Builders of machine tools, handling axes and robots need a synchronous servo motor that drives a feed axis and holds it still when the power fails. It must know its position at switch-on without a reference run. Most motors go on a gearbox. Some drive a pulley directly, so whatever joins motor to gearbox must come off and leave a plain shaft end.

The buyer is a components maker with its own lines and tooling, selling at a middle price: cost matters, but after torque and reliability. It has foundry, press, machining, moulding, winding and assembly shops, and the usual suppliers of bearings, electronics, fasteners, seals and heat treatment.

The motor mates with:
- an IEC 60072 FF165 seat: pilot 130 j6, four M10 cap screws on a 165 mm circle, inserted from the motor's side
- a shaft end of 32 k6 x 58 mm with an M12 centre thread
- a gearbox input spline, DIN 5480 25 x 1.25 x 18, starting 94 mm before the mounting face, in a 90 mm bell
- M23 cable plugs
- an inverter with a 600 V link and 37 A peak

| Need | Target |
|---|---|
| Volume | 10,000 a year |
| Torque | 16 Nm at stall, 10.5 Nm at 3,000 rpm, 50 Nm peak |
| Cogging | below 0.2 Nm |
| Holding without power | at least 20 Nm, without play |
| Rotor inertia with brake, without coupling | at most 40 kg cm² |
| Radial load at mid shaft end | 1,400 N for 10,000 h at 3,000 rpm |
| Position | absolute over 4,096 turns |
| Length behind mounting face | at most 300 mm |
| Height above shaft axis | at most 135 mm |
| Mass with coupling | at most 20 kg |
| Cable exits | set by hand to front, rear or either side |
| Surroundings | IP64, up to 40 °C, no fan |

The designer's answer:

## What the axis asks of the motor

Rated power is 10.5 Nm x 314 rad/s = 3.3 kW. The peak of 50 Nm sizes the clamp and the joints. The stall torque and the rated point size the winding and its cooling.

The 1,400 N acts 29 mm before the mounting face. With the bearings centred 22.5 and 200.5 mm behind that face, the front one carries 1,400 x 229.5 / 178 = 1,805 N and the rear one 405 N.

## Five sections and no casing

Front shield, bare stator stack, brake housing, rear shield and encoder cover stand in a row with one outline, 155 mm square at the flange. Four M8 x 160 screws tie the first three together.

The M10 fixing screws decide the corners. Two 30° facets at each corner leave 8.9 mm from a screw's centre to the stack, so a 16 mm head passes with 0.9 mm to spare.

| Choice | Taken | Alternative | Why it loses |
|---|---|---|---|
| Body | bare stack, cooled directly | stack in a 5 mm casing | the wall takes 5 of the 13 mm of iron behind the slots at the corners, and adds a joint to the heat path |
| Rotor | 88 mm across, 72 long | 70 mm across | equal torque needs 114 mm of length: 307 mm behind the face |
| Rotor | 88 mm across | 98 mm across | inertia rises to about 42 kg cm² |
| Brake | permanent magnet, armature on a flat spring | spring-applied, splined disc | the spline has play |
| Fixed bearing | rear, beside the brake | front | some 100 mm of aluminium, 80 K warmer, outgrows steel by 0.09 mm, nearly a third of the brake's 0.3 mm gap |
| Castings | aluminium | iron | about 2 kg of aluminium becomes over 5 kg, and the motor passes 20 kg |

The front bearing sits inside the winding head, so the two share one length.

## Torque from 72 mm of rotor

At stall the gap shear is 16 / (2π x 0.044² x 0.072) = 18 kPa, which suits natural cooling. The magnets are 1.0 mm from the 90 mm bore. A 0.4 mm glass bandage leaves 0.6 mm running clearance.

Eight poles and 24 slots give twelve coils, each spanning three slots. A coil has 30 turns of two 1.0 mm wires, and four coils in series make a phase. At 10.4 A the copper carries 10.4 / 1.57 = 6.6 A/mm². At 1.52 Nm/A, the line voltage at 3,000 rpm peaks near 390 V, which leaves the 600 V link room to drive current.

Cogging repeats every 15°, one slot pitch. The four magnet rings are therefore each turned 3.75° on from the last, so that their pulls cancel.

Inertia is about 18 kg cm² for the core, 7 for the magnets, 4 for shaft and discs and 7 for the brake: 36 in all. The core's eight 13 mm holes save 5; without them the limit is passed. They also take the balancing putty.

## Shaft, bearings and clamp

The front bearing is a 6207. With a rating of 25.5 kN it lasts (25.5 / 1.805)³ million turns, or about 15,700 h at 3,000 rpm. It floats, and a wave spring preloads it with about 240 N. The rear 6205 is clamped between the brake's spigot and a lip in the rear shield.

The shaft's bending stress peaks at the front bearing's shoulder: 69.5 Nm on a 34.5 mm section gives 17 MPa. Tripled for the notch, that is 51 MPa, against a fatigue strength of some 250 MPa.

The coupling grips the plain shaft with two M8 screws. At 35 Nm each pulls about 22 kN. With friction of 0.12 that holds 0.12 x 2 x 44,000 x 0.016 = 169 Nm, less what bending the halves costs; 160 Nm is counted on, three times the peak.

The tie screws, at 10 Nm, press the stack with 25 kN. At a friction of 0.1 and a radius of 70 mm the joints hold 175 Nm.

## Pieces, materials and processes

At 10,000 a year, dies pay for castings and sheets; on the castings only fits, joints, seats and holes are machined.

| Piece | Material | Process | What it asks of the shape |
|---|---|---|---|
| Front shield, brake housing, rear shield | aluminium A380 | die-cast, machined | draft, even walls, 0.5 to 1 mm stock |
| Encoder cover | aluminium A380 | die-cast to size | 3° draft, cored corners |
| Stator sheets | electrical steel M400-50A | progressive die | interlocking pegs |
| Stator end sheets, rotor sheets, balance discs | steel DC01 | stamped | flat outlines |
| Shaft | steel C45 | turned, ground | centres, wheel reliefs |
| Coupling | alloy steel 42CrMo4 | turned, broached, slit | relief behind the spline |
| Torque plate | stainless spring steel 301 | stamped | rounded slot ends |
| Slot liners | PET | die-cut, folded | constant section |
| Slot wedges | PET | cut from U strip | constant section |
| Phase separators | insulating card (aramid paper) | die-cut | flat ring |
| Lead guard | PBT-GF30 V0 | moulded | drafted tube |
| Cover gasket | rubber FKM | die-cut | flat frame |

Bearings, brake, encoder, magnets, connectors, circlips, seals, screws and warning signs are bought.

## Keeping water out and leads off the rotor

Resin seals the stack, and sealant its two joints. The tie screws run in cast tubes outside the sealed room. An O-ring closes the rear shield and a flat gasket the cover. The front bearing's own seals close the shaft.

The phase leads go from the power connector to the rear winding head. A moulded tube round the brake keeps all leads outside it. The brake's and the winding sensor's leads end in two sockets in its flange, reached through a window in the rear shield. Angled swivel connectors keep the height down.

## Assembly and service from the rear

The brake is 92 mm across and the stator bore 90, so the rotor must enter from the rear.

1. Stack, wind and impregnate the stator.
2. Build and balance the rotor, then add bearings, brake body and rear shield.
3. Tie front shield, stator and brake housing together; wire the power connector; fit the guard.
4. Slide in the rotor and screw down its shield.
5. Fit the signal connector, the two plugs, the encoder and the cover.
6. Clamp on the coupling and stick on the warning signs.

For service, coupling, cover and encoder come off first. With two plugs pulled, the rotor then comes out.

## Check against the brief

| Target | Verdict |
|---|---|
| 10,000 a year | the processes suit it; cycle times have to be worked out |
| 16 / 10.5 / 50 Nm | stall and rated point to be tested; hot magnets need about a tenth more stall current. Peak missed when hot: 37 A then gives about 45 Nm. Stack and magnets must grow by some 8 mm, which brings inertia to about 39 kg cm² |
| Cogging | to be tested; estimated under 0.1 Nm |
| Holding | no play at the shaft, but 20 Nm not shown hot: if the brake's 22 Nm is a cold rating, weaker magnets leave about 18 Nm, and a stronger brake is needed. Its maker must state the hot torque; the gearbox spline adds its own clearance |
| Inertia | met: 36 of 40 kg cm² |
| 1,400 N for 10,000 h | bearing fatigue met: 15,700 h; grease life to be worked out for 120 °C, then tested |
| 4,096 turns | met by the encoder |
| Interfaces | met: pilot 130 mm, holes on 165 mm, shaft end 32 x 58 mm with M12, spline from 94 mm; the coupling sweeps 78 mm in the 90 mm bell |
| Length | met: 265 of 300 mm |
| Height | met: 118 of 135 mm |
| Mass | met: about 18 of 20 kg |
| Cable exits | missed: each elbow turns all four ways, but a plug pointing past the other elbow may be at most 27 mm across, or 26 mm where two plugs pass each other, and that elbow must not point across its way. The connectors must move apart until the thickest M23 plug in use passes; how far the screws beside them allow this has to be worked out. For the buyer: can crossed exits be ruled out, since an elbow raised over a 26 mm plug would stand 118 + 26 = 144 mm high? |
| IP64, 40 °C, no fan | to be tested |
| Middle price | not costed; bought parts and shop hours must be priced before release |

Heat is the weak spot. At the rated point the bearings are estimated at 105 to 120 °C and the rear castings near 110 °C, close to the encoder. Its temperature has to be calculated and compared with its maker's limit; above that, it must be insulated from the shield. There is also no lip seal before the front bearing, so gearbox oil must not stand against it. For the buyer: does any gearbox let oil into its bell? If so, the front shield needs that seal.

Castings at 110 °C also burn a hand that touches them. A hot-surface warning sign, a 50 mm triangle that measures 46 mm across its rounded corners, is therefore stuck on each side of the brake housing, so that one still shows when the other faces the machine. The manual, still to be written, must tell the machine's builder to keep the motor out of reach or guard it.

I have not put the wider connector spacing or the longer stack into the model below, and can't release it without them.

design.py (build123d, millimetres) builds the pieces and their assembly, and ends with product, the parts list, where each made piece names the folder of its shop programs. Its other words: bodies: what moves as one, the first standing still; joins: how the copies of a body hold; joints: a tree, each at 0 in the pose drawn; stops: copies that meet at the end of a range; cables: drawn only; order: each copy with the way it comes from, and how far; show: about six seconds of the product at work; stands: false if it is held, hung or bolted down; mounted: what a wall, door or bench holds; part_of: the larger machine; in_place: wound, tied or threaded where it sits; yearly: how many are made in a year; spec: the ratings, loads, sizes and flows of such a product; drives: what moves each axis; tools: tool points with their payload. Part 1 of 3:

FILE: design.py
"""Synchronous servo motor, shaft height 80: 16 Nm, 3,000 rpm, holding brake, multiturn encoder, clamp coupling."""

import functools
import math

from build123d import *


# A piece on the axis is built along its own z, which runs from the shaft end to the rear; its y is up.
# Names ending in _X are stations behind the flange face; those ending in _Z are measured from the piece's own front.

# ---- The outline that all five sections share
FRAME = 155
HALF = FRAME / 2
FLAT = 74
FACET = 30
EDGE_R, CREASE_R = 7, 8
WALL = 4
DRAFT, CORE_DRAFT, HOLE_DRAFT = 0.6, 1.1, 3
STOCK = 0.5  # left on the castings for machining
SEAM = 0.5  # edge break at the joints
STACK_X, HOUSING_X, SHIELD_X, COVER_X, REAR_X = 35, 112, 190, 222, 265

# ---- Tie screws and shield screws stand in alternate corners
SCREW_CIRCLE = 154
TIE_ANGLE, SHIELD_SCREW_ANGLE = 65, 25
TIE_NOTCH, SHIELD_NOTCH = (63, 25.5, 5), (65, 27, 3)  # the two walls' distances from the axis, and their fillet
TIE_SEAT_X, SHIELD_SEAT_X = 175, 213
TIE_LENGTH, SHIELD_SCREW_LENGTH, TIE_HOLE, SHIELD_HOLE = 160, 35, 8.6, 5.8

# ---- Threads
PITCH = {2.5: 0.45, 3: 0.5, 4: 0.7, 5: 0.8, 8: 1.25, 12: 1.75}
TAP_DRILL = {2.5: 2.05, 4: 3.3, 5: 4.2, 8: 6.8, 12: 10.2}
CLEARANCE = {2.5: 2.9, 3: 3.4, 4: 4.5, 5: 5.5, 8: 9}
DRILL_POINT = 140
MOUTH = 0.3  # chamfer at the mouth of a tapped hole

# ---- Four lugs on the front shield and four on the brake housing centre and clock the stack
LUG_D, LUG_BORE, LUG_WIDTH, LUG_HEIGHT, LUG_PLAY = 139, 133, 14, 1.8, 0.1
LUG_SIDE_PLAY = 0.3  # their flanks stay as cast
LUG_ROOT, LUG_FLUTE = 71.8, 6.4  # where a lug's rib ends inside the wall, and the flute that cores it out

# ---- Front shield: flange FF165 to IEC 60072, pilot 130 j6
FLANGE_T, FLANGE_D, FLANGE_R = 13, 188, 4
BOLT_CIRCLE, BOLT_HOLE = 165, 11
PILOT_D, PILOT_HEIGHT, PILOT_BORE = 130, 3.5, 119
RECESS_Z, NOSE_D = 2.5, 81
FRONT_FLOOR_Z, FRONT_HUB_Z, FRONT_HUB_D = 6, 33, 81
RIBS, RIB_W, RIB_H = 8, 3, 4
TIE_BOSS_D = 14
FLANGE_WEB = 5  # under the pockets in the flange's back, beside each fixing hole
FLANGE_POCKET = [(74, 39.2, 1.5), (74, 51.5, 2), (68.5, 57, 2), (64, 51, 6), (55, 50.2, 0.9)]
TIE_CORE = (5, 26)  # the cored hole that the drill opens, and its depth
TIE_THREAD = (8, 22.5, 26.5)  # size, depth of thread, depth of drilling

# ---- Bearings: bore, outside, width, ball, number of balls
FRONT_BEARING, FRONT_BEARING_X = (35, 72, 17, 11, 9), 14
REAR_BEARING, REAR_BEARING_X = (25, 52, 15, 8, 9), 193
FRONT_SEAT_D, REAR_SEAT_D = 72.02, 52.01  # G6 floats, H6 is fixed
BORE_CLIP = (75, 2.65, 2.5)  # DIN 472 72 x 2.5: groove, its width, ring
SHAFT_CLIP = (23.9, 1.3, 1.2)  # DIN 471 25 x 1.2: groove, its width, ring
CORE_CLIP = (37.5, 1.85, 1.75)  # DIN 471 40 x 1.75, behind the rotor's core
SPRING_D, SPRING_BORE, SPRING_T, SPRING_GAP, SPRING_WAVES, SPRING_PRELOAD = 71, 62, 0.8, 3, 4, 0.2
SEAL_T, SEAL_INSET = 1, 0.6  # the bearings' own seals
BORE_CLIP_X = FRONT_BEARING_X - SPRING_GAP

# ---- Stator, its inside
# The die stacks to a gauged height, 77 +-0.25, and adds or drops sheets as the strip's thickness asks; the nominal number is drawn
# With the castings' +-0.25 the wave spring then gives 180 to 300 N.
SHEET_T, END_SHEETS = 0.5, 4
INTERLOCK_D, INTERLOCK_H, INTERLOCK_AT = 3, 0.25, [(70, 0), (66, 28)]  # half-sheared pegs, whose bare flanks bond each sheet to the next
EARTH_PIN, EARTH_PIN_AT, EARTH_PIN_DEPTH, EARTH_PIN_BOSS = (2.5, 8, 0.5), (-13, 72.7), 6.5, 6.4  # ISO 8752: diameter, length, wall
SHEETS = round((HOUSING_X - STACK_X) / SHEET_T) - 2 * END_SHEETS
IRON_X, IRON_LENGTH = STACK_X + END_SHEETS * SHEET_T, SHEETS * SHEET_T
STATOR_BORE, SLOTS, TOOTH_W = 90, 24, 6.4
SLOT_PITCH = 360 / SLOTS
SLOT_MOUTH, SLOT_TOP, SLOT_FLOOR, SLOT_R, SHOULDER_R = 2.8, 46.5, 62, 4.3, 0.3
LINER_T, LINER_CUFF, LINER_EDGE = 0.3, 3, 47
WEDGE_T, WEDGE_R, WEDGE_LAP = 0.5, 0.9, 3.5  # a U whose legs lap inside the liner
COIL_TOP = SLOT_TOP + WEDGE_T
COIL_SPAN, COILS = 3 * SLOT_PITCH, 12
# A coil's 60 wires take 54 mm2 over the enamel; it has 94 in the slot, 80 in the neck and 84 in the end turns.
FIRST_HEAD = (54.5, 63.5, 2, 17)  # radii, and distances from the iron, of the first tier's end turns
SECOND_HEAD = (46.5, 63.2, 17.8, 23.1)
NECK_TOP, NECK_FLOOR, NECK_Z, NECK_GAP = 46.8, 53.7, 12, 1.2  # where the second tier passes inside the first, and the gap between two necks
HEAD_R, HEAD_TOE_R, FIRST_OVERHANG, SECOND_OVERHANG = 2, 1.5, 5, 7
TAPE_T = 0.3  # two half-lapped layers round each end of the second tier
SEPARATOR_T = SECOND_HEAD[2] - TAPE_T - FIRST_HEAD[3]
LACES, LACE_W, LACE_T, LACE_FOOT, LACE_RUN = 12, 2, 0.4, 4.4, 7  # distances from the iron of the stitches' foot and of the run between them
HEAD_X = IRON_X + IRON_LENGTH + SECOND_HEAD[3] + TAPE_T

# ---- Rotor
POLES, ROTOR_D, MAGNET_T, MAGNET_ARC, MAGNET_PITCH, MAGNETS_IN_ROW = 8, 88, 3.5, 35, 18, 4
# The four rings, each with its pack of sheets, are stepped through one slot pitch; with this arc the cogging stays under 0.1 Nm.
STAGGER = SLOT_PITCH / MAGNETS_IN_ROW
MAGNET_JOINT = 0.2  # glue between the ends of a row's magnets
MAGNET_LENGTH = MAGNET_PITCH - MAGNET_JOINT
CORE_D, CORE_BORE, ROTOR_SHEET_T = ROTOR_D - 2 * MAGNET_T, 40, 1
# The core is gauged to 72 +0 -1, so that its circlip goes in; sheets are added or dropped as the strip's thickness asks, and the nominal number is drawn
CORE_LENGTH = MAGNETS_IN_ROW * MAGNET_PITCH
CORE_X = IRON_X + (IRON_LENGTH - CORE_LENGTH) / 2
ROTOR_SHEETS = round(CORE_LENGTH / ROTOR_SHEET_T)
PACK_SHEETS = ROTOR_SHEETS // MAGNETS_IN_ROW
# A row has nibs on one side only, so the stepped packs stop a magnet at one end, and its other end may lap over a short pack.
NIB_H, NIB_PLAY = 1.2, 0.05
LIGHTENING_D, LIGHTENING_CIRCLE = 13, 59
# Putty goes through a disc into the core's lightening holes: each takes 5 g or 150 g mm, and a plane 400 g mm.
DISC_D, DISC_T, PUTTY_DEPTH = 80, 2, 6
CORE_CLIP_X = CORE_X + CORE_LENGTH + DISC_T
BANDAGE_T = 0.4

# ---- Shaft: end 32 k6 x 58 with a DIN 332 M12 centre thread
SHAFT_END_D, SHAFT_END_X, SHAFT_TAIL_X = 32, -58, 212
BRAKE_HUB_X, BRAKE_BORE = 143, 28
SHAFT_STEPS = [  # diameter, and the station where it ends
    (SHAFT_END_D + 0.01, 0),
    (34.8, FRONT_BEARING_X - 1),
    (FRONT_BEARING[0] + 0.01, FRONT_BEARING_X + FRONT_BEARING[2]),
    (44, CORE_X - DISC_T),
    (CORE_BORE + 0.05, CORE_CLIP_X + 6),
    (35, BRAKE_HUB_X),
    (BRAKE_BORE + 0.04, 175),
    (BRAKE_BORE - 0.4, REAR_BEARING_X - 1),
    (REAR_BEARING[0] + 0.01, SHAFT_TAIL_X),
]
SHAFT_CHAMFER, RELIEF_W, RELIEF_DEPTH = 0.8, 2, 0.25
GROUND_STEPS, CORE_STEP = (0, 2, 6, 8), 4  # the core's seat is knurled
RELIEFS = [(0, "rear"), (2, "rear"), (6, "front"), (8, "front")]  # step, and the end of it where the wheel runs out
END_THREAD, END_CONE = (12, 28, 37), 18  # the centre's 60 degree cone
TAPER_D, TAPER, TAPER_DEPTH = 9.25, 1 / 10, 15  # the encoder's cone
TAIL_THREAD, TAIL_CONE = (5, 27, 31), 10.5
SHAFT_CLIP_X = REAR_BEARING_X + REAR_BEARING[2]

# ---- Coupling: bore 32 F7, internal spline DIN 5480 N25 x 1.25 x 18
COUPLING_X, COUPLING_LENGTH, COUPLING_TURN = -94, 68, 22
NECK_D, COLLAR_D, COLLAR_W, COLLAR_FILLET, COUPLING_CHAMFER = 49, 77, 18, 5, 0.8
COUPLING_BORE, SPLINE_RELIEF_D, SPLINE_LENGTH = SHAFT_END_D + 0.04, 26, 24
SPLINE_TEETH, SPLINE_MODULE, SPLINE_ANGLE, SPLINE_MINOR, SPLINE_MAJOR = 18, 1.25, 30, 22.5, 25.2
SPLINE_SPACE = 2.66  # on the pitch circle; 9H allows 2.64 to 2.68
SLIT_W, SLIT_Z = 1.6, 25
CLAMP_OFFSET, CLAMP_SEAT, CLAMP_POCKET = 29, 8, 15
CLAMP_THREAD, CLAMP_LENGTH = (8, 22.5, 25.5), 20  # depths from the seat
CLAMP_Z = COUPLING_LENGTH - COLLAR_W / 2

# ---- The room between the corner blocks of rear shield and cover
ROOM_END, ROOM_ARM, ROOM_BLOCK, ROOM_FACET = 72, 23.7, 61.7, 65.3

# ---- Brake housing, its inside
HOUSING_LENGTH = SHIELD_X - HOUSING_X
BLOCK_Z, RING_Z = 56, 71.5
TIE_BLOCK = [(21, 74.5), (21, 59, 7), (44.5, 59), (35.5, 74.5)]  # behind a tie screw's notch
TIE_TUBE = [(24, 75), (24, 61.5, 8), (43.6, 61.5), (35.8, 75)]  # shuts the screw's hole off from the room
REGISTER_D, REGISTER_DEPTH = 132, 7
SHIELD_THREAD, SHIELD_BOSS, SHIELD_CORE = (5, 14, 17), (10.5, 58.5), (3, 12)  # the boss's diameter and end; the cored lead and its depth
EARTH_AT, EARTH_ANGLE, EARTH_BOSS_D, EARTH_Z = 59, 135, 9, 63
DOWEL_D, DOWEL_LENGTH, DOWEL_DEPTH, DOWEL_AT = 3, 8, 4, (-65, -38.5)
DOWEL_SEAT, DOWEL_HOLE = (2.98, 4.8), (3.3, 5)  # diameter and depth in the housing and in the shield, both blind
GUARD_AT, GUARD_ANGLES = 56, (45, 225, 315)  # bosses like the earth's carry the lead guard
PAD_W, PAD_T = 28, 7.5  # the wall under a connector
SIGN_W, SIGN_R, SIGN_T, SIGN_X = 50, 3, 0.2, 143  # the hot-surface signs on the housing's two sides; the width is taken before the corners are rounded

# ---- Rear shield, its inside
SHIELD_LENGTH = COVER_X - SHIELD_X
SHIELD_INSET = HOUSING_LENGTH * math.tan(math.radians(DRAFT))
SPIGOT_D, SPIGOT_BORE, SPIGOT_LENGTH = REGISTER_D - 0.07, 121, 6.5
O_RING, O_GROOVE_D, O_GROOVE_W, O_GROOVE_Z = (128, 2), 128.8, 2.65, -2
SHIELD_FLOOR_Z, REAR_HUB_D, REAR_HUB_Z, LIP_D = 4, 60, 21, 46
REAR_SEAT_Z = SHAFT_CLIP_X - SHIELD_X
POST_AT, POST_D, POST_Z, POST_THREAD = 40, 9, 24.5, (4, 10, 13)
BRAKE_BOSS_D, BRAKE_BOSS_Z = 11, 10
LEAD_HOLE_D, WINDOW = 9, (7.6, 24, 2)  # for the brake's lead-out, and for the two sockets
COVER_THREAD, WELL_D, WELL_Z, WELL_LEAD = (4, 8.8, 10), 5.7, 12.5, (2.9, 9)  # the cover's threads lie at the foot of cored wells

# ---- Cover
COVER_LENGTH, COVER_DRAFT, COVER_WALL, COVER_R = REAR_X - COVER_X, 3, 3.5, 2.5
COVER_INSET = SHIELD_INSET + SHIELD_LENGTH * math.tan(math.radians(DRAFT))
EAR_T, COVER_W = 13, 99
COVER_SCREW_AT, COVER_SEAT_Z, COVER_POCKET_D, COVER_SCREW_LENGTH = (31.3, 68.3), 8, 7.8, 35
COVER_CORE_AT, COVER_CORE_D = (69.5, 31.7), 7.6  # the corners without a screw are cored out
PEG_AT, PEG_D, PEG_HEIGHT, PEG_HOLE, PEG_HOLE_DEPTH = (COVER_SCREW_AT[0], 69.1), 8, 1.5, 8.6, 2  # in two corners only, so that the cover seats only upright
GASKET_W, GASKET_T, GASKET_RECESS = 2.8, 2, 1.6

# ---- Brake, 22 Nm
BRAKE_D, BRAKE_LENGTH, BRAKE_CIRCLE, BRAKE_GAP = 92, 34, 72, 0.3
# Its flange stands clear of the shield, so that the screws clamp the fixed bearing between spigot and lip whatever its width.
# Body and hub both bear on that bearing's front face: only half its axial play, 0.07, comes off the gap.
BRAKE_NIP = 0.3
BRAKE_X = SHIELD_X - BRAKE_NIP - BRAKE_LENGTH
BRAKE_FLANGE_T, BRAKE_SPRING_T, BRAKE_SLEEVE_D, BRAKE_POLE_BORE = 5.5, 0.6, 33, 44
# The magnet pulls with 2,100 N, and 500 N across the gap. The coil's 700 ampere-turns drive its flux into the bypass;
# from 490 to 850 the pull is under the flat spring's 250 N.
BRAKE_COIL, BRAKE_MAGNET, BRAKE_BYPASS = (30, 41.5, 0.5, 20), (34.5, 25, 27), 0.8  # radii and heights
POTTING_T, LEAD_OUT_D, LEAD_OUT_AT = 1.6, 7, (0, 36)  # insulated for the phases' voltage, as its leads share their connector
LEAD_OUT_X = SHIELD_X + SHIELD_FLOOR_Z + 2
BRAKE_SCREW_LENGTH = 16

# ---- The guard that keeps all leads off the rotor and the brake, and the two sockets in its flange
GUARD_X, GUARD_LENGTH, GUARD_BORE, GUARD_WALL, GUARD_D, GUARD_DRAFT, GUARD_TIP_R = SHIELD_X - REGISTER_DEPTH, 44, 96, 2, 120, 0.75, 0.8
SOCKET_ANGLE, SOCKET_AT, SOCKET_ASIDE = 105, 54.3, 6
SOCKET_H, BRAKE_SOCKET_W, SENSOR_SOCKET_W, SOCKET_WALL, SOCKET_PLAY = 5.6, 9, 7, 0.8, 0.1
SOCKET_FRONT, SOCKET_BACK, SOCKET_DEPTH, SOCKET_COLLAR, SOCKET_BARB = -6, 14, 12, 1.2, 0.4  # from the flange's seat
TONGUE_W, TONGUE_LENGTH, TONGUE_SLIT, BARB_RAMP = 1.6, 9, 0.5, 2  # each barb stands on a tongue, which yields until the plug is in
LEAD_PLUG_LENGTH, LEAD_PLUG_KEY = 20, 1.2

# ---- Encoder and its torque plate
# Four links to the posts yield one way, four to the ears the other: 150 and 100 N/mm, and 5,000 Nm/rad in torsion.
PLATE_X, PLATE_T, PLATE_BORE, LINK_W = SHIELD_X + POST_Z, 0.5, 20, 1.5
PLATE_BODY, PLATE_HEIGHT, EAR_LINK_END, POST_LINK_END, POST_PAD, EAR_PAD = (33, 17.5), 30, 26, 24, 4.75, 4  # from the middle
ENCODER_X, ENCODER_D, ENCODER_EARS = PLATE_X + PLATE_T, 58, 23.5
ENCODER_CUP, ENCODER_LENGTH, ENCODER_SHAFT_D = 20, 38, 12
ENCODER_SEAT_X, ENCODER_SCREW_LENGTH = 238, 50
CODE_DISC_D, CODE_DISC_Z, BOARD_T, EAR_THREAD = 44, 16, 1.6, 7
PLUG_SIZE, PLUG_AT = (13, 16, 5), (0, 26, 26.5)  # 2 x 6 at a pitch of 2; 13.9 across its corners, it passes the bush

# ---- M23 x 1 angled swivel connectors, holes 19.8 square; z up from the seat, the mouth toward -x
POWER_AT, SIGNAL_AT = (131, -13), (206, 13)  # station, and offset from the middle
POWER_SEAT_Y, SIGNAL_SEAT_Y, SEAT_W, SEAT_R, WIRE_HOLE = 76.8, 76, 27, 3, 17
SEAT_THREAD, BASE_SCREW_LENGTH = (2.5, 5.3, 6), 10  # blind
BASE_W, BASE_HOLES, BASE_T, BASE_H = 26, 19.8, 5.5, 12
ELBOW_H, BARREL_D, BARREL_END, ELBOW_NECK_D, ELBOW_REACH = 29, 25, 19, 21.5, 41.5
CAP_SEAM_H, CAP_SEAM_ANGLE = 31, 45  # the cap over the bend comes off for wiring
SHELL_D, SHELL_BORE, THREAD_D = 21.6, 19.6, 23
SWIVEL_D, SWIVEL_BORE, SWIVEL_RANGE, STOP_ARC = 19, 15, (-100, 180), 20
INSERT_FACE, INSERT_BACK, PIN_TIP, PIN_TAIL = 32, 14, 39.5, 12
POWER_PIN_D, SIGNAL_PIN_D = 2, 1

# ---- Wiring on the rear winding head
PHASE_WIRE, LINK_WIRE, BRAKE_WIRE, SENSOR_WIRE, ENCODER_CABLE = 2.4, 1.8, 1.6, 1.2, 4.5
SENSOR_AT, SENSOR_ANGLE, SENSOR_SIZE = 58.7, 75, (4.5, 2.4, 10)
STAR_AT, STAR_ANGLE, STAR_SIZE = 50.5, 150, (7, 4.5, 14)
LINK_LANES, STAR_LANES, FEED_LANE = (56, 58.2, 60.4), (48.5, 50.4, 52.3), 54.6  # radii at which the leads are laced to the head
TERMINAL_ANGLE, TERMINAL_Z = 18, 13  # from a coil's middle, and on the first tier from the iron
BUSH_BORE, BUSH_SEAT, BUSH_PLAY = 15, (19, 1.1), 0.2  # the counterbore for its flange: diameter and depth
BUNDLE_X, BUNDLE_R, TIE_W, TIE_T = 158, 10, 3.6, 1.1  # where the brake's and the sensor's leads are strapped to the guard
TAG_T, TAG_BARREL, WASHER_T = 0.8, (3.8, 7, 12), 0.5  # the earth lug; its barrel: across, from, to


def polar(radius, degrees):
    return radius * math.cos(math.radians(degrees)), radius * math.sin(math.radians(degrees))


def rise(length, degrees):
    return length * math.tan(math.radians(degrees))


def swung(corners, degrees):
    """Corners (x, y) or (x, y, radius), turned about the axis."""
    c, s = polar(1, degrees)
    return [(x * c - y * s, x * s + y * c, *radius) for x, y, *radius in corners]


def swapped(corners):
    """Corners mirrored about the diagonal."""
    return [(y, x, *radius) for x, y, *radius in reversed(corners)]


def both_sides(corners):
    """The corners on one side of the x axis, and their mirror images before them."""
    return [(x, -y, *radius) for x, y, *radius in corners] + corners[::-1]


def around(corners, count=4):
    return [corner for k in range(count) for corner in swung(corners, k * 360 / count)]


TIE_HOLES = around([polar(SCREW_CIRCLE / 2, TIE_ANGLE)])
SHIELD_HOLES = around([polar(SCREW_CIRCLE / 2, SHIELD_SCREW_ANGLE)])
BOLT_HOLES = around([polar(BOLT_CIRCLE / 2, 45)])
BRAKE_HOLES = around([polar(BRAKE_CIRCLE / 2, 45)])
COVER_HOLES = around([COVER_SCREW_AT])
PEGS = around([PEG_AT], 2)
INTERLOCKS = around(INTERLOCK_AT)
GUARD_HOLES = [polar(GUARD_AT, angle) for angle in GUARD_ANGLES]
SOCKETS = {"Brake": (SOCKET_ASIDE, BRAKE_SOCKET_W), "Sensor": (-SOCKET_ASIDE, SENSOR_SOCKET_W)}
POSTS = around([(POST_AT, 0)], 2)
EARS = around([(0, ENCODER_EARS)], 2)
BASE_SCREWS = around([(BASE_HOLES / 2, BASE_HOLES / 2)])
POWER_PINS = [(0, 0)] + around([(0, 5.4)], 5)
SIGNAL_PINS = [(0, 0)] + around([(0, 3.3)], 5) + around([(0, 6.4)], 11)
FACET_REACH = HALF * math.sin(math.radians(FACET)) + FLAT / 2 * math.cos(math.radians(FACET))


# ================================================================ outlines and cutters

def face_of(corners, plane=Plane.XY):
    """A sketch through corners (x, y) or (x, y, radius)."""
    with BuildSketch(plane) as sketch:
        with BuildLine():
            FilletPolyline([c[:2] for c in corners], radius=[c[2] if len(c) > 2 else 0 for c in corners], close=True)
        make_face()
    return sketch.sketch


def half_section(corners):
    """A sketch through corners (radius, z), to be revolved about z."""
    return face_of(corners, Plane.XZ)


def ring_section(bore, outside, start, end):
    return half_section([(bore / 2, start), (outside / 2, start), (outside / 2, end), (bore / 2, end)])


def level(corners, z):
    return face_of(corners, Plane.XY.offset(z))


def on_facet(reach, x):
    return (reach - x * math.sin(math.radians(FACET))) / math.cos(math.radians(FACET))


def crease(reach, radius):
    at = reach / sum(polar(1, FACET))
    return at, at, radius


def outline(inset=0, edge=EDGE_R):
    """The motor's section: a square whose corners are relieved for the fixing screws."""
    half, reach = HALF - inset, FACET_REACH - inset
    flat = on_facet(reach, half)
    return around([(half, -flat, edge - inset), (half, flat, edge - inset), crease(reach, CREASE_R + inset)])


def shell_room(depth):
    """The inside of a plain wall, that far from its open end."""
    return outline(WALL + rise(depth, CORE_DRAFT), EDGE_R + WALL)


def block_room(grow=0):
    """The inside where screw blocks fill the corners."""
    end, arm, block, reach = ROOM_END + grow, ROOM_ARM + grow, ROOM_BLOCK + grow, ROOM_FACET + grow
    side = [(end, arm, 4 + grow), (block, arm, 6 - grow), (block, on_facet(reach, block), 4 + grow)]
    return around([(x, -y, r) for x, y, r in reversed(side)] + side + [crease(reach, 12 - grow)])


def flange_outline(inset):
    half, radius = HALF - inset, FLANGE_D / 2 - inset
    flat = math.sqrt(radius ** 2 - half ** 2)
    return around([(half, -flat, FLANGE_R - inset), (half, flat, FLANGE_R - inset)])


def notch(angle, size, floor, top):
    """The open corner in which a screw's head lies."""
    out, side, radius = size
    hand = 1 if angle < 45 else -1
    sections = []
    for z in (floor, top):
        grow = rise(z - floor, CORE_DRAFT)
        x, y = out - grow, side - grow
        corners = [(x, hand * y, radius + grow), (FRAME, hand * y), (FRAME, hand * HALF), (x, hand * HALF)][::hand]
        sections.append(level(swung(corners, 90 * (hand < 0)), z))
    return loft(sections, ruled=True, mode=Mode.PRIVATE)


def lug_rib(mouth, foot, way):
    """A fluted rib in a crease, from its foot to the open end, where it stands proud as a lug."""
    def section(z, taper):
        inner, half = LUG_BORE / 2 + LUG_PLAY - taper, LUG_WIDTH / 2 + taper
        side = [(LUG_ROOT, half), (inner, half, 1), (inner, LUG_FLUTE / 2 - taper, 0.8), (LUG_ROOT - 1.5 - taper, LUG_FLUTE / 2 - taper, 1.5)]
        return level(side + [(x, -y, *r) for x, y, *r in reversed(side)], z)
    tip = mouth + way * (LUG_HEIGHT + STOCK)
    sections = [section(tip, 0), section(mouth + way * STOCK, 0), section(foot, rise(abs(foot - mouth), CORE_DRAFT))]
    return loft(sections, ruled=True, mode=Mode.PRIVATE)


def lug_facing(z, way):
    """What the lathe takes off a joint that carries lugs."""
    radius, tip, far = (LUG_D - LUG_PLAY) / 2, z + way * LUG_HEIGHT, z + way * 2 * LUG_HEIGHT
    return half_section([(FRAME, z), (radius, z), (radius, tip - way * SEAM), (radius - SEAM, tip), (LUG_BORE / 2 - 1, tip), (LUG_BORE / 2 - 1, far), (FRAME, far)])


def cored(d, start, end, draft=CORE_DRAFT):
    """A cast hole or boss: d at start, and wider by its draft toward end."""
    return half_section([(0, start), (d / 2, start), (d / 2 + rise(abs(end - start), draft), end), (0, end)])


def pocket(corners, mouth, floor, draft=HOLE_DRAFT):
    """A cored pocket or a block, which narrows from its mouth to its floor."""
    plane = Plane.XY.offset(mouth) if floor > mouth else Plane((0, 0, mouth), x_dir=(0, 1, 0), z_dir=(0, 0, -1))
    return extrude(face_of(corners if floor > mouth else swapped(corners), plane), amount=abs(floor - mouth), dir=plane.z_dir, taper=draft, mode=Mode.PRIVATE)


def drilled(d, depth, mouth=0):
    """A hole down from z = 0, with the drill's point."""
    corners = [(0, 0), (d / 2 + mouth, 0), (d / 2, -mouth), (d / 2, -depth), (0, -depth - rise(d / 2, 90 - DRILL_POINT / 2))]
    return revolve(half_section(list(dict.fromkeys(corners))), Axis.Z, mode=Mode.PRIVATE)


def tapped(size, thread, depth, mouth=MOUTH):
    with BuildPart() as hole:
        add(drilled(TAP_DRILL[size], depth))
        revolve(half_section(list(dict.fromkeys([(0, 0), (size / 2 + mouth, 0), (size / 2, -mouth), (size / 2, -thread), (0, -thread)]))), Axis.Z)
    return hole.part


def at_z(points, z):
    return [(x, y, z) for x, y in points]


def connector_seat(z, offset, height):
    """Spot face, counterbored wire hole and four blind M2.5 threads in the top wall."""
    with BuildPart() as cutter:
        with BuildSketch(top := Plane((offset, height, z), x_dir=(0, 0, 1), z_dir=(0, 1, 0))):
            RectangleRounded(SEAT_W, SEAT_W, SEAT_R)
        extrude(amount=WALL)
        with BuildSketch(top):
            Circle(WIRE_HOLE / 2)
        extrude(amount=-PAD_T - 1.5)
        with BuildSketch(top):
            Circle(BUSH_SEAT[0] / 2)
        extrude(amount=-BUSH_SEAT[1])
        with Locations(top), Locations(*BASE_SCREWS):
            add(tapped(*SEAT_THREAD))
    return cutter.part


# ================================================================ castings

@functools.cache
def front_shield_casting():
    back = rise(FLANGE_T + STOCK, CORE_DRAFT)
    end = back + rise(STACK_X - FLANGE_T, DRAFT)
    with BuildPart() as casting:
        loft([level(flange_outline(0), -STOCK), level(flange_outline(back), FLANGE_T)], ruled=True)
        loft([level(outline(back), FLANGE_T), level(outline(end), STACK_X - SEAM), level(outline(end + SEAM + STOCK), STACK_X + STOCK)], ruled=True)
        revolve(cored(PILOT_D + 2 * STOCK, -PILOT_HEIGHT - STOCK, 0, HOLE_DRAFT), Axis.Z)
        # the recess inside the pilot, and the nose round the bearing's bore
        front = -PILOT_HEIGHT - STOCK
        revolve(half_section([(PILOT_BORE / 2 + 0.2, front), (PILOT_BORE / 2 - 0.4, RECESS_Z, 2), (NOSE_D / 2 + 0.8, RECESS_Z, 1), (NOSE_D / 2, -STOCK), (0, -STOCK), (0, front)]), Axis.Z, mode=Mode.SUBTRACT)
        # the room for the winding head, with bearing hub, ribs, screw bosses and lugs
        depth = STACK_X + STOCK - FRONT_FLOOR_Z
        loft([level(outline(WALL + rise(depth, CORE_DRAFT) + 1.5, EDGE_R + WALL), FRONT_FLOOR_Z), level(shell_room(depth - 1.5), FRONT_FLOOR_Z + 1.5), level(shell_room(0), STACK_X + STOCK)], ruled=True, mode=Mode.SUBTRACT)
        foot = FRONT_HUB_D / 2 + rise(FRONT_HUB_Z - FRONT_FLOOR_Z, CORE_DRAFT)
        revolve(half_section([(0, RECESS_Z + 1), (foot + 3, RECESS_Z + 1), (foot + 3, FRONT_FLOOR_Z), (foot, FRONT_FLOOR_Z, 2), (FRONT_HUB_D / 2, FRONT_HUB_Z, 1), (0, FRONT_HUB_Z)]), Axis.Z)
        with BuildSketch(Plane.XY.offset(FRONT_FLOOR_Z)):
            with PolarLocations((FRONT_HUB_D + SCREW_CIRCLE) / 4, RIBS, TIE_ANGLE):
                Rectangle((SCREW_CIRCLE - FRONT_HUB_D) / 2 + RIB_W, RIB_W + 0.4)
        extrude(amount=RIB_H, taper=3)
        with Locations(*TIE_HOLES):
            add(revolve(cored(TIE_BOSS_D, STACK_X + STOCK, FRONT_FLOOR_Z, DRAFT), Axis.Z, mode=Mode.PRIVATE))
        with PolarLocations(0, 4, 45):
            add(lug_rib(STACK_X, FRONT_FLOOR_Z, 1))
        # cored pockets, bore and holes
        with PolarLocations(0, 4):
            for corners in (FLANGE_POCKET, swapped(FLANGE_POCKET)):
                add(pocket(corners, FLANGE_T, FLANGE_WEB), mode=Mode.SUBTRACT)
        bore = FRONT_SEAT_D - 4 * STOCK
        revolve(cored(bore, FLANGE_T, -STOCK), Axis.Z, mode=Mode.SUBTRACT)
        revolve(cored(bore, FLANGE_T, FRONT_HUB_Z), Axis.Z, mode=Mode.SUBTRACT)
        with Locations(*TIE_HOLES):
            add(revolve(cored(TIE_CORE[0], STACK_X - TIE_CORE[1], STACK_X + STOCK), Axis.Z, mode=Mode.PRIVATE), mode=Mode.SUBTRACT)
        with Locations(*BOLT_HOLES):
            add(revolve(cored(BOLT_HOLE - 4 * STOCK, -STOCK, FLANGE_T, HOLE_DRAFT), Axis.Z, mode=Mode.PRIVATE), mode=Mode.SUBTRACT)
    return casting.part


def make_front_shield():
    seat, groove, front = FRONT_SEAT_D / 2, BORE_CLIP[0] / 2, -PILOT_HEIGHT
    with BuildPart() as shield:
        add(front_shield_casting())
        revolve(half_section([(FRAME, 0), (PILOT_D / 2, 0), (PILOT_D / 2, front + SEAM), (PILOT_D / 2 - SEAM, front), (PILOT_BORE / 2 - 1, front), (PILOT_BORE / 2 - 1, front - 1), (FRAME, front - 1)]), Axis.Z, mode=Mode.SUBTRACT)
        revolve(half_section([(0, -1), (NOSE_D / 2 + 1, -1), (NOSE_D / 2 + 1, 0), (seat + SEAM, 0), (seat, SEAM), (seat, FRONT_HUB_Z - 1), (seat + 1, FRONT_HUB_Z), (0, FRONT_HUB_Z)]), Axis.Z, mode=Mode.SUBTRACT)
        revolve(ring_section(0, 2 * groove, BORE_CLIP_X - BORE_CLIP[1], BORE_CLIP_X), Axis.Z, mode=Mode.SUBTRACT)
        revolve(lug_facing(STACK_X, 1), Axis.Z, mode=Mode.SUBTRACT)
        with Locations(*[Location((x, y, 0), (180, 0, 0)) for x, y in BOLT_HOLES]):
            add(drilled(BOLT_HOLE, FLANGE_T + 1, SEAM), mode=Mode.SUBTRACT)
        with Locations(*at_z(TIE_HOLES, STACK_X)):
            add(tapped(*TIE_THREAD), mode=Mode.SUBTRACT)
    return shield.part


def tapering_outside(inset, length):
    """The outside of a housing: widest at the front, with an edge break at the rear."""
    end = inset + rise(length, DRAFT)
    return [level(outline(inset), -STOCK), level(outline(end), length - SEAM), level(outline(end + SEAM + STOCK), length + STOCK)]


def connector_pad(offset, height, mouth, foot):
    """A thicker strip of the top wall, for a connector's screws."""
    sections = []
    for z in (mouth, foot):
        grow = rise(abs(z - mouth), CORE_DRAFT)
        left, right, top = offset - PAD_W / 2 - grow, offset + PAD_W / 2 + grow, HALF - WALL + 1
        sections.append(level([(left, height - grow, 1.5), (right, height - grow, 1.5), (right, top), (left, top)], z))
    return loft(sections, ruled=True, mode=Mode.PRIVATE)


@functools.cache
def brake_housing_casting():
    with BuildPart() as casting:
        loft(tapering_outside(0, HOUSING_LENGTH), ruled=True)
        loft([level(shell_room(0), -STOCK), level(shell_room(RING_Z), RING_Z)], ruled=True, mode=Mode.SUBTRACT)
        with PolarLocations(0, 4):
            add(pocket(TIE_BLOCK, RING_Z, BLOCK_Z, 2))
            add(pocket(TIE_TUBE, RING_Z, -STOCK, CORE_DRAFT))
        with Locations(*SHIELD_HOLES):
            add(revolve(cored(*SHIELD_BOSS, RING_Z, 2), Axis.Z, mode=Mode.PRIVATE))
        with PolarLocations(0, 4, 45):
            add(lug_rib(0, RING_Z, -1))
        add(connector_pad(POWER_AT[1], POWER_SEAT_Y - PAD_T, 2 * STOCK, RING_Z))
        with Locations(EARTH_PIN_AT):
            add(revolve(cored(EARTH_PIN_BOSS, -STOCK, 3 * STOCK, HOLE_DRAFT), Axis.Z, mode=Mode.PRIVATE))
        for at, angle in [(EARTH_AT, EARTH_ANGLE), *((GUARD_AT, angle) for angle in GUARD_ANGLES)]:
            with BuildSketch(Plane.XY.offset(RING_Z).rotated((0, 0, angle))) as boss:
                with Locations(((at + REGISTER_D / 2 - 1) / 2, 0)):
                    SlotCenterToCenter(REGISTER_D / 2 - 1 - at, EARTH_BOSS_D)
            extrude(boss.sketch, amount=EARTH_Z - RING_Z, taper=2)
        revolve(cored(REGISTER_D - 4 * STOCK, RING_Z, HOUSING_LENGTH + STOCK, HOLE_DRAFT), Axis.Z, mode=Mode.SUBTRACT)
        with PolarLocations(0, 4):
            add(notch(TIE_ANGLE, TIE_NOTCH, TIE_SEAT_X - HOUSING_X, HOUSING_LENGTH + STOCK), mode=Mode.SUBTRACT)
        with Locations(*TIE_HOLES):
            add(revolve(cored(TIE_HOLE, TIE_SEAT_X - HOUSING_X, -STOCK, DRAFT), Axis.Z, mode=Mode.PRIVATE), mode=Mode.SUBTRACT)
        with Locations(*SHIELD_HOLES):
            add(revolve(cored(SHIELD_CORE[0], HOUSING_LENGTH - SHIELD_CORE[1], HOUSING_LENGTH + STOCK, 2), Axis.Z, mode=Mode.PRIVATE), mode=Mode.SUBTRACT)
    return casting.part


def make_brake_housing():
    bore, floor = REGISTER_D / 2, HOUSING_LENGTH - REGISTER_DEPTH
    with BuildPart() as housing:
        add(brake_housing_casting())
        revolve(lug_facing(0, -1), Axis.Z, mode=Mode.SUBTRACT)
        # the register's mouth has a 30 degree lead-in for the O-ring
        revolve(half_section([(0, floor), (bore, floor), (bore, HOUSING_LENGTH - 1), (bore + rise(1, 30), HOUSING_LENGTH), (FRAME, HOUSING_LENGTH), (FRAME, HOUSING_LENGTH + 1), (0, HOUSING_LENGTH + 1)]), Axis.Z, mode=Mode.SUBTRACT)
        with Locations(*at_z(SHIELD_HOLES, HOUSING_LENGTH)):
            add(tapped(*SHIELD_THREAD), mode=Mode.SUBTRACT)
        with Locations((*DOWEL_AT, HOUSING_LENGTH)):
            add(drilled(*DOWEL_SEAT, MOUTH), mode=Mode.SUBTRACT)
        with Locations(Location((*EARTH_PIN_AT, 0), (180, 0, 0))):
            add(drilled(EARTH_PIN[0], EARTH_PIN_DEPTH, MOUTH), mode=Mode.SUBTRACT)
        with Locations(*at_z([polar(EARTH_AT, EARTH_ANGLE), *GUARD_HOLES], floor)):
            add(tapped(4, floor - EARTH_Z, floor - EARTH_Z), mode=Mode.SUBTRACT)
        add(connector_seat(POWER_AT[0] - HOUSING_X, POWER_AT[1], POWER_SEAT_Y), mode=Mode.SUBTRACT)
    return housing.part


@functools.cache
def rear_shield_casting():
    top = SHIELD_LENGTH + STOCK
    lean = rise(top - SHIELD_FLOOR_Z, CORE_DRAFT)
    with BuildPart() as casting:
        loft(tapering_outside(SHIELD_INSET, SHIELD_LENGTH), ruled=True)
        loft([level(block_room(-lean - 1.5), SHIELD_FLOOR_Z), level(block_room(-lean), SHIELD_FLOOR_Z + 1.5), level(block_room(), top)], ruled=True, mode=Mode.SUBTRACT)
        add(connector_pad(SIGNAL_AT[1], SIGNAL_SEAT_Y - PAD_T, top, SHIELD_FLOOR_Z))
        tip, outer, inner = -SPIGOT_LENGTH - STOCK, SPIGOT_D / 2 + STOCK, SPIGOT_BORE / 2 - STOCK
        revolve(half_section([(inner, tip), (outer, tip), (outer + rise(-tip, HOLE_DRAFT), 0), (inner - rise(-tip, HOLE_DRAFT), 0)]), Axis.Z)
        foot = REAR_HUB_D / 2 + rise(REAR_HUB_Z - SHIELD_FLOOR_Z, CORE_DRAFT)
        revolve(half_section([(0, 0), (foot + 2, 0), (foot + 2, SHIELD_FLOOR_Z), (foot, SHIELD_FLOOR_Z, 1), (REAR_HUB_D / 2, REAR_HUB_Z, 1), (0, REAR_HUB_Z)]), Axis.Z)
        with BuildSketch(Plane.XY.offset(SHIELD_FLOOR_Z)):
            Rectangle(2 * ROOM_END, RIB_W + 0.6)
        extrude(amount=2 * RIB_H, taper=2)
        with BuildSketch(Plane.XY.offset(SHIELD_FLOOR_Z)):
            with PolarLocations((REAR_HUB_D + BRAKE_CIRCLE) / 4 - 1, 4, 45):
                SlotCenterToCenter((BRAKE_CIRCLE - REAR_HUB_D) / 2 + 2, BRAKE_BOSS_D)
        extrude(amount=BRAKE_BOSS_Z - SHIELD_FLOOR_Z, taper=HOLE_DRAFT)
        with Locations(*POSTS):
            add(revolve(cored(POST_D, POST_Z + STOCK, SHIELD_FLOOR_Z), Axis.Z, mode=Mode.PRIVATE))
        revolve(cored(REAR_SEAT_D - 4 * STOCK, REAR_SEAT_Z - STOCK, -STOCK), Axis.Z, mode=Mode.SUBTRACT)
        revolve(cored(LIP_D, REAR_SEAT_Z - STOCK, REAR_HUB_Z, HOLE_DRAFT), Axis.Z, mode=Mode.SUBTRACT)
        with Locations(LEAD_OUT_AT):
            add(revolve(cored(LEAD_HOLE_D, -STOCK, SHIELD_FLOOR_Z, HOLE_DRAFT), Axis.Z, mode=Mode.PRIVATE), mode=Mode.SUBTRACT)
        with BuildSketch(Plane.XY.offset(SHIELD_FLOOR_Z)):
            with PolarLocations(SOCKET_AT, 1, SOCKET_ANGLE):
                RectangleRounded(*WINDOW)
        extrude(amount=-SHIELD_FLOOR_Z - STOCK, taper=HOLE_DRAFT, mode=Mode.SUBTRACT)
        with Locations(*BRAKE_HOLES):
            add(revolve(cored(CLEARANCE[5], -STOCK, BRAKE_BOSS_Z, 2), Axis.Z, mode=Mode.PRIVATE), mode=Mode.SUBTRACT)
        with PolarLocations(0, 4):
            add(notch(SHIELD_SCREW_ANGLE, SHIELD_NOTCH, SHIELD_SEAT_X - SHIELD_X, top), mode=Mode.SUBTRACT)
        with Locations(*SHIELD_HOLES):
            add(revolve(cored(SHIELD_HOLE, SHIELD_SEAT_X - SHIELD_X, -STOCK), Axis.Z, mode=Mode.PRIVATE), mode=Mode.SUBTRACT)
        lead, foot = WELL_LEAD[0] / 2, WELL_Z - WELL_LEAD[1]
        well = [(0, foot), (lead, foot), (lead + 0.15, WELL_Z - 0.5), (WELL_D / 2, WELL_Z + 1), (WELL_D / 2 + rise(top - WELL_Z, CORE_DRAFT), top), (0, top)]
        with Locations(*COVER_HOLES):
            add(revolve(half_section(well), Axis.Z, mode=Mode.PRIVATE), mode=Mode.SUBTRACT)
    return casting.part


def make_rear_shield():
    seat, outer, inner, tip = REAR_SEAT_D / 2, SPIGOT_D / 2, SPIGOT_BORE / 2, -SPIGOT_LENGTH
    with BuildPart() as shield:
        add(rear_shield_casting())
        revolve(half_section([(FRAME, 0), (outer, 0), (outer, tip + SEAM), (outer - SEAM, tip), (inner, tip), (inner, 0), (seat + SEAM, 0), (seat, SEAM), (seat, REAR_SEAT_Z), (0, REAR_SEAT_Z), (0, tip - 1), (FRAME, tip - 1)]), Axis.Z, mode=Mode.SUBTRACT)
        revolve(ring_section(O_GROOVE_D, FRAME, O_GROOVE_Z - O_GROOVE_W, O_GROOVE_Z), Axis.Z, mode=Mode.SUBTRACT)
        revolve(ring_section(0, 2 * FRAME, SHIELD_LENGTH, SHIELD_LENGTH + 1), Axis.Z, mode=Mode.SUBTRACT)
        with Locations(*at_z(POSTS, POST_Z)):
            Cylinder(POST_D, 1, align=(Align.CENTER, Align.CENTER, Align.MIN), mode=Mode.SUBTRACT)
            add(tapped(*POST_THREAD), mode=Mode.SUBTRACT)
        with Locations(*at_z(COVER_HOLES, WELL_Z)):
            add(tapped(*COVER_THREAD, mouth=0), mode=Mode.SUBTRACT)
        with Locations(*at_z(PEGS, SHIELD_LENGTH)):
            Cylinder(PEG_HOLE / 2, 2 * PEG_HOLE_DEPTH, mode=Mode.SUBTRACT)
        with Locations(Location((*DOWEL_AT, 0), (180, 0, 0))):
            add(drilled(*DOWEL_HOLE, MOUTH), mode=Mode.SUBTRACT)
        add(connector_seat(SIGNAL_AT[0] - SHIELD_X, SIGNAL_AT[1], SIGNAL_SEAT_Y), mode=Mode.SUBTRACT)
    return shield.part


def beside_cover(half_width, z):
    """All that lies to one side of the cover's upright body, from z to the rear."""
    length = COVER_LENGTH + 1 - z
    corners = [(half_width, z, 1), (FRAME, z), (FRAME, z + length), (half_width - rise(length, COVER_DRAFT), z + length)]
    return extrude(half_section(corners), amount=FRAME, both=True, mode=Mode.PRIVATE)


def cover_room():
    depth = COVER_LENGTH - COVER_WALL
    with BuildPart() as room:
        lean = rise(depth, COVER_DRAFT)
        loft([level(block_room(), 0), level(block_room(-lean), depth - 1), level(block_room(-lean - 1), depth)], ruled=True)
        with PolarLocations(0, 2):
            add(beside_cover(COVER_W / 2 - COVER_WALL, EAR_T - COVER_WALL), mode=Mode.SUBTRACT)
    return room.part


def cover_cores():
    """Place and depth of the blind cores, in the ears and in the upright body by turns."""
    return list(zip(around([COVER_CORE_AT]), 2 * [EAR_T - WALL, COVER_LENGTH - 2 * COVER_WALL]))


def make_encoder_cover():
    with BuildPart() as cover:
        loft([level(outline(COVER_INSET, EDGE_R + 2), 0), level(outline(COVER_INSET + rise(COVER_LENGTH, COVER_DRAFT), EDGE_R + 2), COVER_LENGTH)], ruled=True)
        with PolarLocations(0, 2):
            add(beside_cover(COVER_W / 2, EAR_T), mode=Mode.SUBTRACT)
        fillet(cover.faces().sort_by(Axis.Z)[-1].edges(), COVER_R)
        add(cover_room(), mode=Mode.SUBTRACT)
        extrude(level(block_room(GASKET_W + 0.2), 0), amount=GASKET_RECESS, dir=(0, 0, 1), mode=Mode.SUBTRACT)
        with Locations(*PEGS):
            add(revolve(cored(PEG_D - 0.1, -PEG_HEIGHT, 0, HOLE_DRAFT), Axis.Z, mode=Mode.PRIVATE))
        with Locations(*COVER_HOLES):
            add(revolve(cored(CLEARANCE[4], -PEG_HEIGHT, COVER_SEAT_Z), Axis.Z, mode=Mode.PRIVATE), mode=Mode.SUBTRACT)
            add(revolve(cored(COVER_POCKET_D, COVER_SEAT_Z, COVER_LENGTH), Axis.Z, mode=Mode.PRIVATE), mode=Mode.SUBTRACT)
        for at, depth in cover_cores():
            with Locations(at):
                add(revolve(cored(COVER_CORE_D, 0, depth, -1.5), Axis.Z, mode=Mode.PRIVATE), mode=Mode.SUBTRACT)
    return cover.part


# ================================================================ shaft and coupling

def shaft_profile(grinding=0):
    """The shaft's outside as (radius, z) from the drive end to the tail, with stock on the ground steps."""
    radii = [d / 2 + grinding * (k in GROUND_STEPS) for k, (d, _) in enumerate(SHAFT_STEPS)]
    corners = [(radii[0] - SHAFT_CHAMFER, SHAFT_END_X), (radii[0], SHAFT_END_X + SHAFT_CHAMFER)]
    for (_, z), this, following in zip(SHAFT_STEPS, radii, radii[1:]):
        edge = min(SHAFT_CHAMFER, abs(following - this))
        corners += [(this, z), (following - edge, z), (following, z + edge)] if following > this else [(this, z - edge), (this - edge, z), (following, z)]
    corners += [(radii[-1], SHAFT_TAIL_X - SHAFT_CHAMFER), (radii[-1] - SHAFT_CHAMFER, SHAFT_TAIL_X)]
    return list(dict.fromkeys((round(r, 4), round(z, 4)) for r, z in corners))


def shaft_grooves():
    """Diameter, start and width of the wheel's reliefs and the circlips' grooves."""
    reliefs = [(SHAFT_STEPS[k][0] - 2 * RELIEF_DEPTH, SHAFT_STEPS[k][1] - RELIEF_W if end == "rear" else SHAFT_STEPS[k - 1][1], RELIEF_W) for k, end in RELIEFS]
    return reliefs + [(CORE_CLIP[0], CORE_CLIP_X, CORE_CLIP[1]), (SHAFT_CLIP[0], SHAFT_CLIP_X, SHAFT_CLIP[1])]


def make_shaft():
    with BuildPart() as shaft:
        revolve(half_section([(0, SHAFT_END_X), *shaft_profile(), (0, SHAFT_TAIL_X)]), Axis.Z)
        for d, z, width in shaft_grooves():
            revolve(ring_section(d, FRAME, z, z + width), Axis.Z, mode=Mode.SUBTRACT)
        with Locations(Location((0, 0, SHAFT_END_X), (180, 0, 0))):
            add(tapped(*END_THREAD), mode=Mode.SUBTRACT)
        for z, d, way in ((SHAFT_END_X, END_CONE, 1), (SHAFT_TAIL_X, TAIL_CONE, -1)):
            revolve(half_section([(0, z), (d / 2, z), (0, z + way * d / 2 / rise(1, 30))]), Axis.Z, mode=Mode.SUBTRACT)
        floor = SHAFT_TAIL_X - TAPER_DEPTH
        revolve(half_section([(0, floor), ((TAPER_D - TAPER * TAPER_DEPTH) / 2, floor), (TAPER_D / 2, SHAFT_TAIL_X), (0, SHAFT_TAIL_X)]), Axis.Z, mode=Mode.SUBTRACT)
        with Locations((0, 0, SHAFT_TAIL_X)):
            add(tapped(*TAIL_THREAD), mode=Mode.SUBTRACT)
    return shaft.part


def spline_flank():
    """Points of the involute on one side of a tooth space, from just inside the bore to the root."""
    pitch, angle = SPLINE_MODULE * SPLINE_TEETH / 2, math.radians(SPLINE_ANGLE)
    start, end, points = SPLINE_MINOR / 2 - 0.1, SPLINE_MAJOR / 2, []
    for k in range(5):
        radius = start + (end - start) * k / 4
        lean = math.acos(pitch * math.cos(angle) / radius)
        points.append(polar(radius, math.degrees(SPLINE_SPACE / 2 / pitch + math.tan(angle) - angle - math.tan(lean) + lean)))
    return points


def spline_space():
    flank = spline_flank()
    with BuildSketch() as space:
        with BuildLine():
            left, right = Spline(*flank), Spline(*[(x, -y) for x, y in flank])
            Line(left @ 0, right @ 0)
            Line(left @ 1, right @ 1)
        make_face()
    return space.sketch


def clamp_seats():
    """Where the two clamp screws bear, on opposite sides so that the collar runs in balance."""
    return [Plane((-side * CLAMP_SEAT, side * CLAMP_OFFSET, CLAMP_Z), x_dir=(0, side, 0), z_dir=(-side, 0, 0)) for side in (1, -1)]

def make_coupling():
    neck, collar, bore, edge = NECK_D / 2, COLLAR_D / 2, COUPLING_BORE / 2, COUPLING_CHAMFER
    shoulder, floor, end = COUPLING_LENGTH - COLLAR_W, SHAFT_END_X - COUPLING_X, COUPLING_LENGTH
    outside = [(neck - edge, 0), (neck, edge), (neck, shoulder, COLLAR_FILLET), (collar - edge, shoulder), (collar, shoulder + edge), (collar, end - edge), (collar - edge, end)]
    inside = [(bore + edge, end), (bore, end - edge), (bore, floor), (SPLINE_RELIEF_D / 2, floor), (SPLINE_RELIEF_D / 2, SPLINE_LENGTH), (SPLINE_MINOR / 2, SPLINE_LENGTH), (SPLINE_MINOR / 2, 1), (SPLINE_RELIEF_D / 2, 0)]
    with BuildPart() as coupling:
        revolve(half_section(outside + inside), Axis.Z)
        with PolarLocations(0, SPLINE_TEETH):
            add(extrude(spline_space(), amount=SPLINE_LENGTH, dir=(0, 0, 1), mode=Mode.PRIVATE), mode=Mode.SUBTRACT)
        with Locations((0, 0, SLIT_Z)):
            Box(SLIT_W, FRAME, COUPLING_LENGTH, align=(Align.CENTER, Align.CENTER, Align.MIN), mode=Mode.SUBTRACT)
        for seat in clamp_seats():
            with BuildSketch(seat):
                with Locations((CLAMP_POCKET / 2, 0)):
                    SlotCenterToCenter(CLAMP_POCKET, CLAMP_POCKET)
            extrude(amount=collar, mode=Mode.SUBTRACT)
            with Locations(seat):
                add(tapped(*CLAMP_THREAD), mode=Mode.SUBTRACT)
                Cylinder(CLEARANCE[8] / 2, 2 * CLAMP_SEAT, mode=Mode.SUBTRACT)
    return coupling.part


# ================================================================ stator

def slot_half_width(depth, inset=0):
    """The teeth are parallel, so a slot widens toward its floor."""
    c, s = polar(1, SLOT_PITCH / 2)
    return (depth * s - TOOTH_W / 2 - inset) / c


def slot_outline():
    side = [(STATOR_BORE / 2 - 1, SLOT_MOUTH / 2), (SLOT_TOP, SLOT_MOUTH / 2), (SLOT_TOP, slot_half_width(SLOT_TOP), SHOULDER_R), (SLOT_FLOOR, slot_half_width(SLOT_FLOOR), SLOT_R)]
    return both_sides(side)


def flank(depth, inset, *radius):
    """A corner that lies so far inside a slot's flank."""
    return depth, slot_half_width(depth, inset), *radius


def slot_floor(inset):
    return flank(SLOT_FLOOR - inset, inset, SLOT_R - inset)


def arc_corners(radius, half_angle, beyond):
    """An arc about the axis, across +x, as a rounded corner between its two tangents, which run on a little."""
    (x, y), (dx, dy) = polar(radius, half_angle), polar(beyond, half_angle + 90)
    return [(x + dx, -y - dy), (radius / math.cos(math.radians(half_angle)), 0, radius), (x + dx, y + dy)]


def lug_notch():
    """The end sheet's notch for one lug."""
    arc = arc_corners(LUG_D / 2, math.degrees(math.asin((LUG_WIDTH + 2 * LUG_SIDE_PLAY) / LUG_D)), 0.05)
    return [(LUG_BORE / 2 - 2, arc[0][1]), *arc, (LUG_BORE / 2 - 2, arc[-1][1])]


def interlocks(z):
    with BuildPart() as pegs:
        with BuildSketch(Plane.XY.offset(z)):
            with Locations(*INTERLOCKS):
                Circle(INTERLOCK_D / 2)
        extrude(amount=INTERLOCK_H)
    return pegs.part


def make_stator_sheet():
    with BuildPart() as sheet:
        with BuildSketch():
            add(face_of(outline()))
            Circle(STATOR_BORE / 2, mode=Mode.SUBTRACT)
            with PolarLocations(0, SLOTS, SLOT_PITCH / 2):
                add(face_of(slot_outline()), mode=Mode.SUBTRACT)
            with Locations(*TIE_HOLES):
                Circle(TIE_HOLE / 2, mode=Mode.SUBTRACT)
        extrude(amount=SHEET_T)
        add(interlocks(SHEET_T))
        add(interlocks(0), mode=Mode.SUBTRACT)
    return sheet.part


def make_stator_end_sheet():
    with BuildPart() as sheet:
        with BuildSketch():
            add(face_of(outline()))
            Circle(LUG_BORE / 2, mode=Mode.SUBTRACT)
            with PolarLocations(0, 4, 45):
                add(face_of(lug_notch()), mode=Mode.SUBTRACT)
            with Locations(*TIE_HOLES):
                Circle(TIE_HOLE / 2, mode=Mode.SUBTRACT)
            with Locations(EARTH_PIN_AT):
                Circle(EARTH_PIN[0] / 2, mode=Mode.SUBTRACT)
        extrude(amount=SHEET_T)
        add(interlocks(SHEET_T))
        add(interlocks(0), mode=Mode.SUBTRACT)
    return sheet.part


def make_slot_liner():
    with BuildPart() as liner:
        with BuildSketch(Plane.XY.offset(-LINER_CUFF)):
            add(face_of(both_sides([flank(LINER_EDGE, 0), slot_floor(0)])))
            add(face_of(both_sides([flank(LINER_EDGE, LINER_T), slot_floor(LINER_T)])), mode=Mode.SUBTRACT)
        extrude(amount=IRON_LENGTH + 2 * LINER_CUFF)
    return liner.part


def wedge_outline():
    tip, inside = LINER_EDGE + WEDGE_LAP, LINER_T + WEDGE_T
    return both_sides([flank(COIL_TOP, inside, WEDGE_R - WEDGE_T), flank(tip, inside), flank(tip, LINER_T), flank(SLOT_TOP, LINER_T, WEDGE_R)])


def make_slot_wedge():
    with BuildPart() as wedge:
        extrude(level(wedge_outline(), -LINER_CUFF), amount=IRON_LENGTH + 2 * LINER_CUFF, dir=(0, 0, 1))
    return wedge.part


def coil_mouth(grow=0):
    """A coil's side where it leaves the liner."""
    return level(both_sides([flank(COIL_TOP - grow, LINER_T - grow, WEDGE_R + grow), slot_floor(LINER_T - grow)]), LINER_CUFF)


def end_turns(section, overhang, side):
    """One end of a coil, up from the iron at z = 0: both sides, and the bundle that joins them."""
    with BuildPart() as end:
        revolve(face_of(section, Plane.XZ.rotated((0, 0, -COIL_SPAN / 2 - overhang))), Axis.Z, COIL_SPAN + 2 * overhang)
        with PolarLocations(0, 2, -COIL_SPAN / 2, 2 * COIL_SPAN):
            add(side)
    return end.part


def first_tier_end():
    """It is bent outward, and its underside slopes with the second tier's shoulders."""
    inner, outer, near, far = FIRST_HEAD
    top = both_sides([flank(inner + 0.5, LINER_T, WEDGE_R), flank(outer - 1, 2 * LINER_T, SLOT_R - 1)])
    side = loft([coil_mouth(), level(top, far - HEAD_R)], ruled=True, mode=Mode.PRIVATE)
    return end_turns([(inner, NECK_Z + 0.2, HEAD_R), (outer, near, HEAD_TOE_R), (outer, far, HEAD_R), (inner, far, HEAD_R)], FIRST_OVERHANG, side)


def second_tier_end(grow=0):
    """Its sides spread over the teeth as they flatten to pass inside the first tier."""
    inner, outer, near, far = SECOND_HEAD
    inset, radius = (NECK_GAP - TOOTH_W) / 2 - grow, HEAD_R + grow
    neck = both_sides([flank(NECK_TOP - grow, inset, radius), flank(NECK_FLOOR + grow, inset, radius)])
    side = loft([coil_mouth(grow), level(neck, NECK_Z), level(neck, (near + far) / 2)], ruled=True, mode=Mode.PRIVATE)
    section = [(inner - grow, near - grow, radius), (outer + grow, near - grow, radius), (outer + grow, far + grow, radius), (inner - grow, far + grow, radius)]
    return end_turns(section, SECOND_OVERHANG + math.degrees(grow / inner), side)


def coil(end):
    """30 turns: two sides that fill their slots behind the wedges, and the end turns."""
    tip, inside = LINER_EDGE + WEDGE_LAP, LINER_T + WEDGE_T
    with BuildPart() as winding:
        with BuildSketch(Plane.XY.offset(-LINER_CUFF)):
            with PolarLocations(0, 2, -COIL_SPAN / 2, 2 * COIL_SPAN):
                add(face_of(both_sides([flank(COIL_TOP, inside, WEDGE_R - WEDGE_T), flank(tip, inside), flank(tip, LINER_T), slot_floor(LINER_T)])))
        extrude(amount=IRON_LENGTH + 2 * LINER_CUFF)
        with Locations(*IRON_ENDS):
            add(end)
    return winding.part


def make_first_tier_coil():
    return coil(first_tier_end())


def make_second_tier_coil():
    return coil(second_tier_end())


def make_phase_tape():
    """From liner to liner, it lies between its coil and every other phase that this meets."""
    with BuildPart() as tape:
        add(second_tier_end(TAPE_T))
        add(second_tier_end(), mode=Mode.SUBTRACT)
    return tape.part


def lacing(leads):
    """A stitch round both tiers over every other tooth, and the cord's run between them; at the rear it takes in the leads."""
    inner, outer, far = SECOND_HEAD[0] - TAPE_T, FIRST_HEAD[1], SECOND_HEAD[3] + TAPE_T + leads
    with BuildPart() as stitch:
        with BuildSketch(Plane.XZ):
            with Locations(((inner + outer) / 2, (LACE_FOOT + far) / 2)):
                RectangleRounded(outer - inner + 2 * LACE_T, far - LACE_FOOT + 2 * LACE_T, HEAD_TOE_R + LACE_T)
                RectangleRounded(outer - inner, far - LACE_FOOT, HEAD_TOE_R, mode=Mode.SUBTRACT)
        extrude(amount=LACE_W / 2, both=True)
    with BuildPart() as cord:
        revolve(ring_section(2 * outer + LACE_T / 4, 2 * (outer + LACE_T) + LACE_T / 4, LACE_RUN, LACE_RUN + LACE_W), Axis.Z)
        with PolarLocations(0, LACES, SLOT_PITCH):
            add(stitch.part)
    return cord.part


def ring(bore, outside, length):
    with BuildPart() as piece:
        with BuildSketch():
            Circle(outside / 2)
            if bore:
                Circle(bore / 2, mode=Mode.SUBTRACT)
        extrude(amount=length)
    return piece.part


def make_phase_separator():
    return ring(2 * FIRST_HEAD[0], 2 * FIRST_HEAD[1], SEPARATOR_T)


# ================================================================ rotor

def rotor_outline():
    """A round seat for each two rows of magnets, and a nib between each two seats, against which the rows lie."""
    pole = 360 / POLES
    edge = (pole + MAGNET_ARC) / 2
    nib = [(*polar(CORE_D / 2 + NIB_H, angle), 0.5) for angle in (edge + 0.5, 2 * pole - edge - 0.5)]
    return around(swung(arc_corners(CORE_D / 2, edge, NIB_PLAY) + nib, pole / 2), POLES // 2)
